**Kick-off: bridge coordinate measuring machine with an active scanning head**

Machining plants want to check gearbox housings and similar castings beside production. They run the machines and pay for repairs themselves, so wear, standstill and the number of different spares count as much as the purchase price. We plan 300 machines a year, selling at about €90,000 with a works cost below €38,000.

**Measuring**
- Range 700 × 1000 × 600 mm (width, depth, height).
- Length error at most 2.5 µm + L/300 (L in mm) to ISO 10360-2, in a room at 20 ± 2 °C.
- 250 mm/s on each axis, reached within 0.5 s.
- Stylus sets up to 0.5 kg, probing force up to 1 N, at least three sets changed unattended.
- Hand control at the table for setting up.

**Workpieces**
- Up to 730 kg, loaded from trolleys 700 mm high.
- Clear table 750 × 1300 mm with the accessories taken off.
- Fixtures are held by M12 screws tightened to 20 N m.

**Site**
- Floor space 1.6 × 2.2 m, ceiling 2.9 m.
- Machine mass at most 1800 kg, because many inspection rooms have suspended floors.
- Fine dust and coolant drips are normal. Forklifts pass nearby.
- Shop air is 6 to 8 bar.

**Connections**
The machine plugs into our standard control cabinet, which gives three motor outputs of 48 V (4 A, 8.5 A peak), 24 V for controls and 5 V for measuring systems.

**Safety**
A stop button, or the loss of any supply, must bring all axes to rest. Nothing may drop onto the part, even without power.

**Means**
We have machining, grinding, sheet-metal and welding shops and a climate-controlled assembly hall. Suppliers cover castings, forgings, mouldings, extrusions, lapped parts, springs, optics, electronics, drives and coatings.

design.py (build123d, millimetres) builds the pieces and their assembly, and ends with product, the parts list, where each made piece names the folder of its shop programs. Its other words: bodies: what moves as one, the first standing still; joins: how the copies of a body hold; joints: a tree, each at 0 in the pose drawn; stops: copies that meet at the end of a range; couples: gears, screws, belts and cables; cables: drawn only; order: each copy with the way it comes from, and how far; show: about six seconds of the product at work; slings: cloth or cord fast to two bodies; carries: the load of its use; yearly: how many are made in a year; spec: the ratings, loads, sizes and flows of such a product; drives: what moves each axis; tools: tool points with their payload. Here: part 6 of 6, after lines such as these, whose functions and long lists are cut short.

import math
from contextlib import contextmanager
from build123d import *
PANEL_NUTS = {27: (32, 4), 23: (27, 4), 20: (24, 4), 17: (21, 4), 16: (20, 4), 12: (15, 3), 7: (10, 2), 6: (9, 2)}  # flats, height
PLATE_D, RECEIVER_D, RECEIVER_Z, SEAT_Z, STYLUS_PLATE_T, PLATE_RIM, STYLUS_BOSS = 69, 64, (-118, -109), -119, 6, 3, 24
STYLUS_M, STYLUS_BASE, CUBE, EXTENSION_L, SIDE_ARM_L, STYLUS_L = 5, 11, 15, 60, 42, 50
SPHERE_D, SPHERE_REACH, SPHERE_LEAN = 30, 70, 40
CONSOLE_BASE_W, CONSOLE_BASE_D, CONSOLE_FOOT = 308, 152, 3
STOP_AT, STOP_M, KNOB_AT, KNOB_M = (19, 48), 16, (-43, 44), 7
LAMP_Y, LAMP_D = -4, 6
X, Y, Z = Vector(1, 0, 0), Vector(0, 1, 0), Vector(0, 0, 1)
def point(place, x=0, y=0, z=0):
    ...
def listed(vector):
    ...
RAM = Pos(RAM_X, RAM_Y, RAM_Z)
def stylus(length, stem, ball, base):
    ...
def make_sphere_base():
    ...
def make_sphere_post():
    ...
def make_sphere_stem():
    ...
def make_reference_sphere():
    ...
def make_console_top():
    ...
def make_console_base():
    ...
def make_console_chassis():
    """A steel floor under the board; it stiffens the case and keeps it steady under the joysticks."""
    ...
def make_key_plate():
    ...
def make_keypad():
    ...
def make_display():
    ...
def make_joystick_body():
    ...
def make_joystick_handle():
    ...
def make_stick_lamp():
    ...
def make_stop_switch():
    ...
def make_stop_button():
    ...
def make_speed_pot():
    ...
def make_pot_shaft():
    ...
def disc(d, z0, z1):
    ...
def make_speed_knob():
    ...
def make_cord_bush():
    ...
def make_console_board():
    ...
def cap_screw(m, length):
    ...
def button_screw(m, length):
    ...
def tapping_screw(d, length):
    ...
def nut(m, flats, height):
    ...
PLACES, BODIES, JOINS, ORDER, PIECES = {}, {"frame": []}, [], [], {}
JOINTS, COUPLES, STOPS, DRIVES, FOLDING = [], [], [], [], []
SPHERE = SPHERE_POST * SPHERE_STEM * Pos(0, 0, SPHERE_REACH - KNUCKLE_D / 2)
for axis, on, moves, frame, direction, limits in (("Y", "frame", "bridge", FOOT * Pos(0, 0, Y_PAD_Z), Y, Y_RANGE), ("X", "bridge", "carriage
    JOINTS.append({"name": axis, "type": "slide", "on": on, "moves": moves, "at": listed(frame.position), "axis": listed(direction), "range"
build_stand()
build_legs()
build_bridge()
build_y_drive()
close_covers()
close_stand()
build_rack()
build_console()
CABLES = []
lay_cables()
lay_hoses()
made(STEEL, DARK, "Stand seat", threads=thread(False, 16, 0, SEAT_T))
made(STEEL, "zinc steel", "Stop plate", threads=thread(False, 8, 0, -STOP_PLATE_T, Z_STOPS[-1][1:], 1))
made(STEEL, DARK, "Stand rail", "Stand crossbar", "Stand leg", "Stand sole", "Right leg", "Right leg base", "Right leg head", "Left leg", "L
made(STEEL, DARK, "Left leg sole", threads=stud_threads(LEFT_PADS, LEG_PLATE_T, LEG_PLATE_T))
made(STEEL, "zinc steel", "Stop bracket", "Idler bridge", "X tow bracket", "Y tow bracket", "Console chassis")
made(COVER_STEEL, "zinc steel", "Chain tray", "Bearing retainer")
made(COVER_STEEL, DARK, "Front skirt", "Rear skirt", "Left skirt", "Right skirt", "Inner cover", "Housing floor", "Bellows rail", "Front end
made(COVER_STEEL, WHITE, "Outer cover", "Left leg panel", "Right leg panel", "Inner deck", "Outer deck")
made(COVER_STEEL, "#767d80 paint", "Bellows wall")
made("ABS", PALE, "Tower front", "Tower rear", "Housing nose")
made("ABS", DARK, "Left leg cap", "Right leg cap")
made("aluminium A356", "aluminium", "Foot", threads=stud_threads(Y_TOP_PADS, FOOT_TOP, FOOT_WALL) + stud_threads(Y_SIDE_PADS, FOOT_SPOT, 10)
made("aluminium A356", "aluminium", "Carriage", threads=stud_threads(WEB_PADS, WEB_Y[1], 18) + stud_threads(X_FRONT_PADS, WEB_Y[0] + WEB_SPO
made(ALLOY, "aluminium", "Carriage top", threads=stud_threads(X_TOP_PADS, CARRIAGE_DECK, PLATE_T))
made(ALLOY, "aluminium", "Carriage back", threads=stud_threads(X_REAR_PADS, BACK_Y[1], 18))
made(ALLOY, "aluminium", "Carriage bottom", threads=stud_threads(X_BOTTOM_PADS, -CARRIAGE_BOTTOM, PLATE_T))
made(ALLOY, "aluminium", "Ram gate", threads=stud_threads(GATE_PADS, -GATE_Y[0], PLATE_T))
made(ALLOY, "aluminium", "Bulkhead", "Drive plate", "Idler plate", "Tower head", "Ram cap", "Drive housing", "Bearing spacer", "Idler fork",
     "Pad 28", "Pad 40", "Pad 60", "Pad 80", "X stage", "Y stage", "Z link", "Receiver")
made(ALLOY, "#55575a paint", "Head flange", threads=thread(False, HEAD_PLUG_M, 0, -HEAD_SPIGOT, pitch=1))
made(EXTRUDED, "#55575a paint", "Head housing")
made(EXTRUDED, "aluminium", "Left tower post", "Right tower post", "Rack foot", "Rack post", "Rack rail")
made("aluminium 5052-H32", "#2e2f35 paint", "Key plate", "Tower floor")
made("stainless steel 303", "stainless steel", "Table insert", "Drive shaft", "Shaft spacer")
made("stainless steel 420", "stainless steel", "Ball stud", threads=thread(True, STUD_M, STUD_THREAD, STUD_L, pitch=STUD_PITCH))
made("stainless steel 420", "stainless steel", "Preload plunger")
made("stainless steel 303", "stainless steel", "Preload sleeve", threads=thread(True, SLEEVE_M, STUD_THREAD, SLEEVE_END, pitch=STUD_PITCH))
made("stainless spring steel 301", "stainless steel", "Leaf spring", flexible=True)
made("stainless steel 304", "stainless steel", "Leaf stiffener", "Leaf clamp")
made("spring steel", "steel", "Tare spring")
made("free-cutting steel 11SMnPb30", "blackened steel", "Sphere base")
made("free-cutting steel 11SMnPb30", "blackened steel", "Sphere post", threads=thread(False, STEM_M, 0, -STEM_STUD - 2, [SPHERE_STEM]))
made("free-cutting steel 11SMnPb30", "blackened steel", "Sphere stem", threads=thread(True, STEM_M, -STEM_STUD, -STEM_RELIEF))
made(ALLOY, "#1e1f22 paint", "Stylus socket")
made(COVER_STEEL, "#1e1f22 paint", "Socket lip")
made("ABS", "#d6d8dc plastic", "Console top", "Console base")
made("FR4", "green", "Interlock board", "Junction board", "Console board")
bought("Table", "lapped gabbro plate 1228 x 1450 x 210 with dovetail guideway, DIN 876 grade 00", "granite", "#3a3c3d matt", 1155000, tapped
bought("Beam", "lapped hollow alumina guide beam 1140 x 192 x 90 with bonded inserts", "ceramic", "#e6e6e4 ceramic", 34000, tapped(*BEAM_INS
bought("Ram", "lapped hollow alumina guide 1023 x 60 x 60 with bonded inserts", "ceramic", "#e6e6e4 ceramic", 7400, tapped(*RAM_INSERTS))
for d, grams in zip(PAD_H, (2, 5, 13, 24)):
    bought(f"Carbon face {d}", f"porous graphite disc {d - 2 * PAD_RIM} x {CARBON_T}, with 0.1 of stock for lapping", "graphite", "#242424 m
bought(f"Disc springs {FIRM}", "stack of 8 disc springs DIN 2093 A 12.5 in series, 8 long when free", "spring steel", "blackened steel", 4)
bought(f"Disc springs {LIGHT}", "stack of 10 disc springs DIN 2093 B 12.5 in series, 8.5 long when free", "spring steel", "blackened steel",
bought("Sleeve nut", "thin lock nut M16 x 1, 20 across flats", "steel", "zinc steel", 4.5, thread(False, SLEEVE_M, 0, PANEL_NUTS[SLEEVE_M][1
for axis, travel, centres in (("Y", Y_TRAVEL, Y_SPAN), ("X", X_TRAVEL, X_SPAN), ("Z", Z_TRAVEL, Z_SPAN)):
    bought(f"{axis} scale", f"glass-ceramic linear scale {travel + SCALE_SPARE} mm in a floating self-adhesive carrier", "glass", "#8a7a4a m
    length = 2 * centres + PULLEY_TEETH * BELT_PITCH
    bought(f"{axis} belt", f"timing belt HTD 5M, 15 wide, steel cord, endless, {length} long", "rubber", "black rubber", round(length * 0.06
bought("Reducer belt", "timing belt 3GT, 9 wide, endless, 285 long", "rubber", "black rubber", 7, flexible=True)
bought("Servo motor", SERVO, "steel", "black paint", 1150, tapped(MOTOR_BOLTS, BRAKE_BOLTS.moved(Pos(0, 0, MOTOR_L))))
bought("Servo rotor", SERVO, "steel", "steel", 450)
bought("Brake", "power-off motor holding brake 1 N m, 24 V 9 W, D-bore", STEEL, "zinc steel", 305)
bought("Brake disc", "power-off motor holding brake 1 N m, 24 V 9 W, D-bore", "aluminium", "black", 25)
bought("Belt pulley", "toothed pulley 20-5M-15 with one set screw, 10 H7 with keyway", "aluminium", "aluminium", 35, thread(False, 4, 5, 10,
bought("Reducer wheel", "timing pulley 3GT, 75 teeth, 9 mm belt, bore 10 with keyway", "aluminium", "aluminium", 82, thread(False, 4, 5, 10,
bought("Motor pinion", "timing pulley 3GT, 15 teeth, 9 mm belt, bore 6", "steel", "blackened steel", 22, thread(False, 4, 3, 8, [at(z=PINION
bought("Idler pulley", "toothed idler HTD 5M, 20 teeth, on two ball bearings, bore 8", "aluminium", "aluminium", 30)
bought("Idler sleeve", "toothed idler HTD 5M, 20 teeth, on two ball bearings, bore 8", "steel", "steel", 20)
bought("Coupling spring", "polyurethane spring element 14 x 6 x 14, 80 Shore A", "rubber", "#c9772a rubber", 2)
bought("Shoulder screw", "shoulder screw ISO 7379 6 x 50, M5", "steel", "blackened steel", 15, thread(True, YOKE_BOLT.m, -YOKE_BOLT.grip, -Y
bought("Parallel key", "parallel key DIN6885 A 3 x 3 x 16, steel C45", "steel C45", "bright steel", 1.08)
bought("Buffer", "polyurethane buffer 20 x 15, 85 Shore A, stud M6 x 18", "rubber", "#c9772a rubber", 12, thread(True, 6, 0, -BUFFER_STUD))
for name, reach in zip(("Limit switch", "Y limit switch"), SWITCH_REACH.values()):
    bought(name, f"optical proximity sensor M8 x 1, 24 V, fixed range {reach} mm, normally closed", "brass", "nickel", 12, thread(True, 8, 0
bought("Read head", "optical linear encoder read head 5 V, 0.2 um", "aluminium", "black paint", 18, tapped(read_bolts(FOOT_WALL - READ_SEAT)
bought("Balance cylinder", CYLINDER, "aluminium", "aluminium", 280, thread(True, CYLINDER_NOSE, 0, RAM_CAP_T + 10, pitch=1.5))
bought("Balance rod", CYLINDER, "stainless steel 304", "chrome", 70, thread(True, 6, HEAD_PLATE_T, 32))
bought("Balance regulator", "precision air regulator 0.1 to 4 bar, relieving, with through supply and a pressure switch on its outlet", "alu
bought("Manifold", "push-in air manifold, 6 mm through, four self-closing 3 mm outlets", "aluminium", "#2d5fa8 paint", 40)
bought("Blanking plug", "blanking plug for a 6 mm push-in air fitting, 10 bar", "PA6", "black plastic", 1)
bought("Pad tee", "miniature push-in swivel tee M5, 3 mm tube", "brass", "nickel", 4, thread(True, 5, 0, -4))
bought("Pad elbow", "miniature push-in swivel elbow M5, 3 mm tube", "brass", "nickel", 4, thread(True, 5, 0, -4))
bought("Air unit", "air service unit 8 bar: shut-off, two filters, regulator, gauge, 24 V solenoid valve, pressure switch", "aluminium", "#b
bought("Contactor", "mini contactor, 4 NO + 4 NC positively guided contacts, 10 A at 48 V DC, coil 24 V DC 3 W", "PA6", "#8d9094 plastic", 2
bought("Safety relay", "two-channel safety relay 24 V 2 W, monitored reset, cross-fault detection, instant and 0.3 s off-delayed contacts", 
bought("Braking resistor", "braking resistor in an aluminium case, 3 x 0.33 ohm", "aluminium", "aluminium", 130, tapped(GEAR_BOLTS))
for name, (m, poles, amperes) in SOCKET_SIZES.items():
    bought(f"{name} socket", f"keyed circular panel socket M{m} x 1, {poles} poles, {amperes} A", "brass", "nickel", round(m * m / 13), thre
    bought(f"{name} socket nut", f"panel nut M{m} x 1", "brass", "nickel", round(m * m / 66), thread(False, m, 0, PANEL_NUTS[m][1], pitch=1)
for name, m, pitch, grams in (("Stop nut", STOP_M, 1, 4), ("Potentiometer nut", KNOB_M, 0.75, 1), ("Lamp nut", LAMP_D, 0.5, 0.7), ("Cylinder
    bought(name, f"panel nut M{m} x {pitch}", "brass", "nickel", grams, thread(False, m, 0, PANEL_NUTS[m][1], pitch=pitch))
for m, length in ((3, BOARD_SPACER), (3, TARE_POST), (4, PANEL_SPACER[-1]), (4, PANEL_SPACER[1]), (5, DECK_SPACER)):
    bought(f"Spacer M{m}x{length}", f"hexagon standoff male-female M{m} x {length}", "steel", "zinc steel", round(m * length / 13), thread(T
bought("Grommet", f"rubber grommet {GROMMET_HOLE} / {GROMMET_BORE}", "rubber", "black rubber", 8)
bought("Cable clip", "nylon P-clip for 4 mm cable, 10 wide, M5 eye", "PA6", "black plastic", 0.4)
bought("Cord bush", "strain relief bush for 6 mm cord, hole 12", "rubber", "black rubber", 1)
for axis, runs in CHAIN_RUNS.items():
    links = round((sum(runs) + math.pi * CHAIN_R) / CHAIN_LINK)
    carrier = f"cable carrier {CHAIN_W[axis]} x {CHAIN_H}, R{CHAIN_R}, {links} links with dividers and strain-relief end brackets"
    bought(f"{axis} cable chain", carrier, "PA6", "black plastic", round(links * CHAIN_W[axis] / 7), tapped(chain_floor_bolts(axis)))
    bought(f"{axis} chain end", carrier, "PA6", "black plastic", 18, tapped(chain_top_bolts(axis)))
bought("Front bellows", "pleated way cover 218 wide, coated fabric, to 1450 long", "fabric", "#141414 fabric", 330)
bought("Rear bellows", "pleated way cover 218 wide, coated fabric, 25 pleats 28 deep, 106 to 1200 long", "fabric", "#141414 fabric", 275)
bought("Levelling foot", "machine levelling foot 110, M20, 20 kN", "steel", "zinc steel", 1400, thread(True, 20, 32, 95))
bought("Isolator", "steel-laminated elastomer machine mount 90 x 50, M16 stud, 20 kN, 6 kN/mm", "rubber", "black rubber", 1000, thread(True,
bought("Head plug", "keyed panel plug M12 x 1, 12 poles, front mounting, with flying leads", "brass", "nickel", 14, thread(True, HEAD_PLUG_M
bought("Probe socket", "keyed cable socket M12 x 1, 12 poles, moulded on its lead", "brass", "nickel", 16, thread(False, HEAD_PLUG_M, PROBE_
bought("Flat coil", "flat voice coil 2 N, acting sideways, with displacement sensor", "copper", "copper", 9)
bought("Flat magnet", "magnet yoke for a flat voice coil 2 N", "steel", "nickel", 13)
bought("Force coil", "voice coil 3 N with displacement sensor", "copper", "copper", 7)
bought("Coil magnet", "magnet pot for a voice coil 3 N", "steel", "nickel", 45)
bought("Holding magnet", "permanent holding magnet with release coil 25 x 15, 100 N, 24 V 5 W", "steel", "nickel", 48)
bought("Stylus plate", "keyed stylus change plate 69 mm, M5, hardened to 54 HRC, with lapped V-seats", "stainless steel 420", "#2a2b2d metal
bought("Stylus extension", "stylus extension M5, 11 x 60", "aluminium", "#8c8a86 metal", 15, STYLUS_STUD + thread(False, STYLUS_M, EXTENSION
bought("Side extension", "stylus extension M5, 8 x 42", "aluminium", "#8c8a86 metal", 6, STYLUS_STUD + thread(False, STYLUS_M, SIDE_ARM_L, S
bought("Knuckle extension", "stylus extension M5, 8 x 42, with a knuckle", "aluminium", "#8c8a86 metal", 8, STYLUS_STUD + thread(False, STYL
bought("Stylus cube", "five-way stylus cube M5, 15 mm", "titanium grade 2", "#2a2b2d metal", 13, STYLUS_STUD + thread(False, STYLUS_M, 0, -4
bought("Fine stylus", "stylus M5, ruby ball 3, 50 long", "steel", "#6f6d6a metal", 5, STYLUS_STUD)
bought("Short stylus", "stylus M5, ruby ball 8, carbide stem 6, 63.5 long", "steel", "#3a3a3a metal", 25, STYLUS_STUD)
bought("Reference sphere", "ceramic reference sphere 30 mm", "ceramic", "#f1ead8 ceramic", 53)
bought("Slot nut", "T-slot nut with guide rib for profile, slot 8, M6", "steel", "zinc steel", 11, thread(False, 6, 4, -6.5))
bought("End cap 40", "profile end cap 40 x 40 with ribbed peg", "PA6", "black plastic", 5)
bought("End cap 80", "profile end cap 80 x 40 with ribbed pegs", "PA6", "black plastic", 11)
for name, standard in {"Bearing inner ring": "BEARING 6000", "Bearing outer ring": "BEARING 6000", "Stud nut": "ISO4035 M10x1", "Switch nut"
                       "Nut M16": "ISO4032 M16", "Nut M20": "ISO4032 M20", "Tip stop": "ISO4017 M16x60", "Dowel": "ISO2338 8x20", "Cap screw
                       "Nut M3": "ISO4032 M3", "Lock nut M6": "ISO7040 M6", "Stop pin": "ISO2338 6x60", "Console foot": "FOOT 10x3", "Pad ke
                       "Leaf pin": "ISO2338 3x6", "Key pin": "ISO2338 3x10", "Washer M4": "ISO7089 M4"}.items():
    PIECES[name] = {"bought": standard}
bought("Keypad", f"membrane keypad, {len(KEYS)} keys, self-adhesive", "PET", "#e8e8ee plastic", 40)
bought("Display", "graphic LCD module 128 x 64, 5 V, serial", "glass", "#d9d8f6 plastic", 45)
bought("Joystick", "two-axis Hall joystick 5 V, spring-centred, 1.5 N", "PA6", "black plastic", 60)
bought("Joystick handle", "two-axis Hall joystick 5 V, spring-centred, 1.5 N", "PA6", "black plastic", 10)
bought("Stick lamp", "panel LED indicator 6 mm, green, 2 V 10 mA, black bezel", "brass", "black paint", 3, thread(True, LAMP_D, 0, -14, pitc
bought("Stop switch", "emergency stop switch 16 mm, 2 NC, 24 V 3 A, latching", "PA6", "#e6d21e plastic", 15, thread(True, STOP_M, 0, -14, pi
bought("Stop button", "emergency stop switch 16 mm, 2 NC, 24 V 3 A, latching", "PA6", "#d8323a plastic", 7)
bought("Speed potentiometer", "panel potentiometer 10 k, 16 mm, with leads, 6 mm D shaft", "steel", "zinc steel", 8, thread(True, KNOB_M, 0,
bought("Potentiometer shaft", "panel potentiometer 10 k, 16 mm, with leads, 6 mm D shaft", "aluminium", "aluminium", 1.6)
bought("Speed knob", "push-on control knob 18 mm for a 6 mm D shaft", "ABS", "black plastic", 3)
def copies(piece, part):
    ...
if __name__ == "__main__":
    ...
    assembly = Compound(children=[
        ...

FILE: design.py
        *copies("Short stylus", stylus(59.5, 6, 8, STYLUS_BASE)),  # Short stylus
        *copies("Sphere base", make_sphere_base()),  # Sphere base
        *copies("Sphere post", make_sphere_post()),  # Sphere post
        *copies("Sphere stem", make_sphere_stem()),  # Sphere stem
        *copies("Reference sphere", make_reference_sphere()),  # Reference sphere
        *copies("Console base", make_console_base()),  # Console base
        *copies("Console foot", disc(10, -CONSOLE_FOOT, 0)),  # Console foot
        *copies("Console chassis", make_console_chassis()),  # Console chassis
        *copies("Cord bush", make_cord_bush()),  # Cord bush
        *copies("Console board", make_console_board()),  # Console board
        *copies("Console top", make_console_top()),  # Console top
        *copies("Keypad", make_keypad()),  # Keypad
        *copies("Key plate", make_key_plate()),  # Key plate
        *copies("Display", make_display()),  # Display
        *copies("Joystick", make_joystick_body()),  # Joystick
        *copies("Joystick handle", make_joystick_handle()),  # Joystick handle
        *copies("Stick lamp", make_stick_lamp()),  # Stick lamp
        *copies("Lamp nut", nut(LAMP_D, *PANEL_NUTS[LAMP_D])),  # Lamp nut
        *copies("Stop switch", make_stop_switch()),  # Stop switch
        *copies("Stop button", make_stop_button()),  # Stop button
        *copies("Stop nut", nut(STOP_M, *PANEL_NUTS[STOP_M])),  # Stop nut
        *copies("Speed potentiometer", make_speed_pot()),  # Speed potentiometer
        *copies("Potentiometer shaft", make_pot_shaft()),  # Potentiometer shaft
        *copies("Potentiometer nut", nut(KNOB_M, *PANEL_NUTS[KNOB_M])),  # Potentiometer nut
        *copies("Speed knob", make_speed_knob()),  # Speed knob
        *copies("Button screw M3x8", button_screw(3, 8)),  # Button screw M3x8
        *copies("Button screw M4x10", button_screw(4, 10)),  # Button screw M4x10
        *copies("Button screw M4x6", button_screw(4, 6)),  # Button screw M4x6
        *copies("Button screw M4x8", button_screw(4, 8)),  # Button screw M4x8
        *copies("Button screw M5x10", button_screw(5, 10)),  # Button screw M5x10
        *copies("Button screw M5x12", button_screw(5, 12)),  # Button screw M5x12
        *copies("Cap screw M10x190", cap_screw(10, 190)),  # Cap screw M10x190
        *copies("Cap screw M12x30", cap_screw(12, 30)),  # Cap screw M12x30
        *copies("Cap screw M12x45", cap_screw(12, 45)),  # Cap screw M12x45
        *copies("Cap screw M3x10", cap_screw(3, 10)),  # Cap screw M3x10
        *copies("Cap screw M3x14", cap_screw(3, 14)),  # Cap screw M3x14
        *copies("Cap screw M3x20", cap_screw(3, 20)),  # Cap screw M3x20
        *copies("Cap screw M3x25", cap_screw(3, 25)),  # Cap screw M3x25
        *copies("Cap screw M3x35", cap_screw(3, 35)),  # Cap screw M3x35
        *copies("Cap screw M3x6", cap_screw(3, 6)),  # Cap screw M3x6
        *copies("Cap screw M3x8", cap_screw(3, 8)),  # Cap screw M3x8
        *copies("Cap screw M4x10", cap_screw(4, 10)),  # Cap screw M4x10
        *copies("Cap screw M4x12", cap_screw(4, 12)),  # Cap screw M4x12
        *copies("Cap screw M4x14", cap_screw(4, 14)),  # Cap screw M4x14
        *copies("Cap screw M4x16", cap_screw(4, 16)),  # Cap screw M4x16
        *copies("Cap screw M4x20", cap_screw(4, 20)),  # Cap screw M4x20

        *copies("Cap screw M5x12", cap_screw(5, 12)),  # Cap screw M5x12
        *copies("Cap screw M5x16", cap_screw(5, 16)),  # Cap screw M5x16
        *copies("Cap screw M5x20", cap_screw(5, 20)),  # Cap screw M5x20
        *copies("Cap screw M5x25", cap_screw(5, 25)),  # Cap screw M5x25
        *copies("Cap screw M5x30", cap_screw(5, 30)),  # Cap screw M5x30
        *copies("Cap screw M6x10", cap_screw(6, 10)),  # Cap screw M6x10
        *copies("Cap screw M6x12", cap_screw(6, 12)),  # Cap screw M6x12
        *copies("Cap screw M6x16", cap_screw(6, 16)),  # Cap screw M6x16
        *copies("Cap screw M6x20", cap_screw(6, 20)),  # Cap screw M6x20
        *copies("Cap screw M6x25", cap_screw(6, 25)),  # Cap screw M6x25
        *copies("Cap screw M6x30", cap_screw(6, 30)),  # Cap screw M6x30
        *copies("Cap screw M6x35", cap_screw(6, 35)),  # Cap screw M6x35
        *copies("Cap screw M8x25", cap_screw(8, 25)),  # Cap screw M8x25
        *copies("Cap screw M8x30", cap_screw(8, 30)),  # Cap screw M8x30
        *copies("Cap screw M8x40", cap_screw(8, 40)),  # Cap screw M8x40
        *copies("Cap screw M8x45", cap_screw(8, 45)),  # Cap screw M8x45
        *copies("Tapping screw 2.9x13", tapping_screw(2.9, 13)),  # Tapping screw 2.9x13
        *copies("Tapping screw 2.9x9.5", tapping_screw(2.9, 9.5)),  # Tapping screw 2.9x9.5
        *copies("Tapping screw 4.2x9.5", tapping_screw(4.2, 9.5)),  # Tapping screw 4.2x9.5
    ])

TIP = point(RAM, -CUBE / 2 - SIDE_ARM_L - STYLUS_L, 0, SEAT_Z - STYLUS_PLATE_T - STYLUS_BOSS - EXTENSION_L - CUBE / 2)


def probing(side, clear=0):
    """The axes' values at which the stylus touches that side of the sphere, or stands clear of it."""
    return dict(zip("XYZ", (round(v, 1) for v in SPHERE.position + side * (SPHERE_D / 2 + 1.6 + clear) - TIP)))


product = {
    "name": "Bridge coordinate measuring machine 700 x 1000 x 600",
    "yearly": 300,
    "pieces": PIECES,
    "bodies": BODIES,
    "joins": JOINS,
    "joints": JOINTS,
    "stops": STOPS,
    "couples": COUPLES,
    "drives": DRIVES,
    "slings": FOLDING,
    "tools": [{"on": "Receiver-1", "at": listed(point(RAM, z=SEAT_Z)), "payload_kg": 0.5}],
    "carries": [{"on": ["Table-1"], "newtons": 7160}],
    # Rails, all from the controller's cabinet (100 V, 800 VA) through the sockets in the rear skirt:
    #   48 V, 3 x 4 A (8.5 A peak): the amplifiers' outputs, motor socket, two contactors in series, 2 x 1 mm2 to the Y, X and Z motor.
    #   24 V, 1.5 A: control socket, interlock board; from there safety relay, contactor coils, Z brake, air valve, pressure switch, Y limits and console.
    #   5 V, 1 A and 24 V, 0.5 A: encoder socket (Y encoder); leg socket, 14 cores to the leg's board (Y read head, X encoder, X limits);
    #   tower socket, 26 cores to the tower's board (X and Z read heads, Z encoder, Z limits, balance pressure, the head's coils, sensors and magnet release).
    # Stop, category 1: both contacts of the button, one in series with the pressure switch, are the safety relay's channels. Its instant contact has the
    #   amplifiers brake all axes (Y in 16 mm and 0.13 s); 0.3 s later its delayed contacts drop both contactors and close the Z brake. The second
    #   contactor's NC contacts then lay each motor on its braking resistor, which stops Y in 40 mm even without power. Only the cabinet's reset
    #   button, through an NC contact of each contactor, starts it again.
    # The controller has its own outputs for the contactors, the air valve and the brake; it lifts that once the servo holds, and keeps it up on 12 V (2.3 W).
    # Air, 5 bar, 80 NL/min: air unit, Y manifold (8 pads), X manifold (9 pads), balance regulator and cylinder, Z manifold (10 pads).
    "cables": CABLES,
    "order": ORDER,
    "show": [{"move": probing(X, 40), "seconds": 1.3}, {"move": probing(X), "seconds": 0.5}, {"move": probing(X + Z, 20), "seconds": 0.4}, {"move": probing(Z, 20), "seconds": 0.3},
             {"move": probing(Z), "seconds": 0.4}, {"move": {"Z": 90}, "seconds": 1.5}, {"move": {"X": -200, "Y": 400}, "seconds": 1.8},
             {"move": {"X": 330, "Y": -250, "Z": -230}, "seconds": 2.6}, {"move": {"X": 0, "Y": 0, "Z": 0}, "seconds": 1.4}],
    "spec": {"size": [1381, 1913, None], "grams": 1575000, "volts": 48},
}
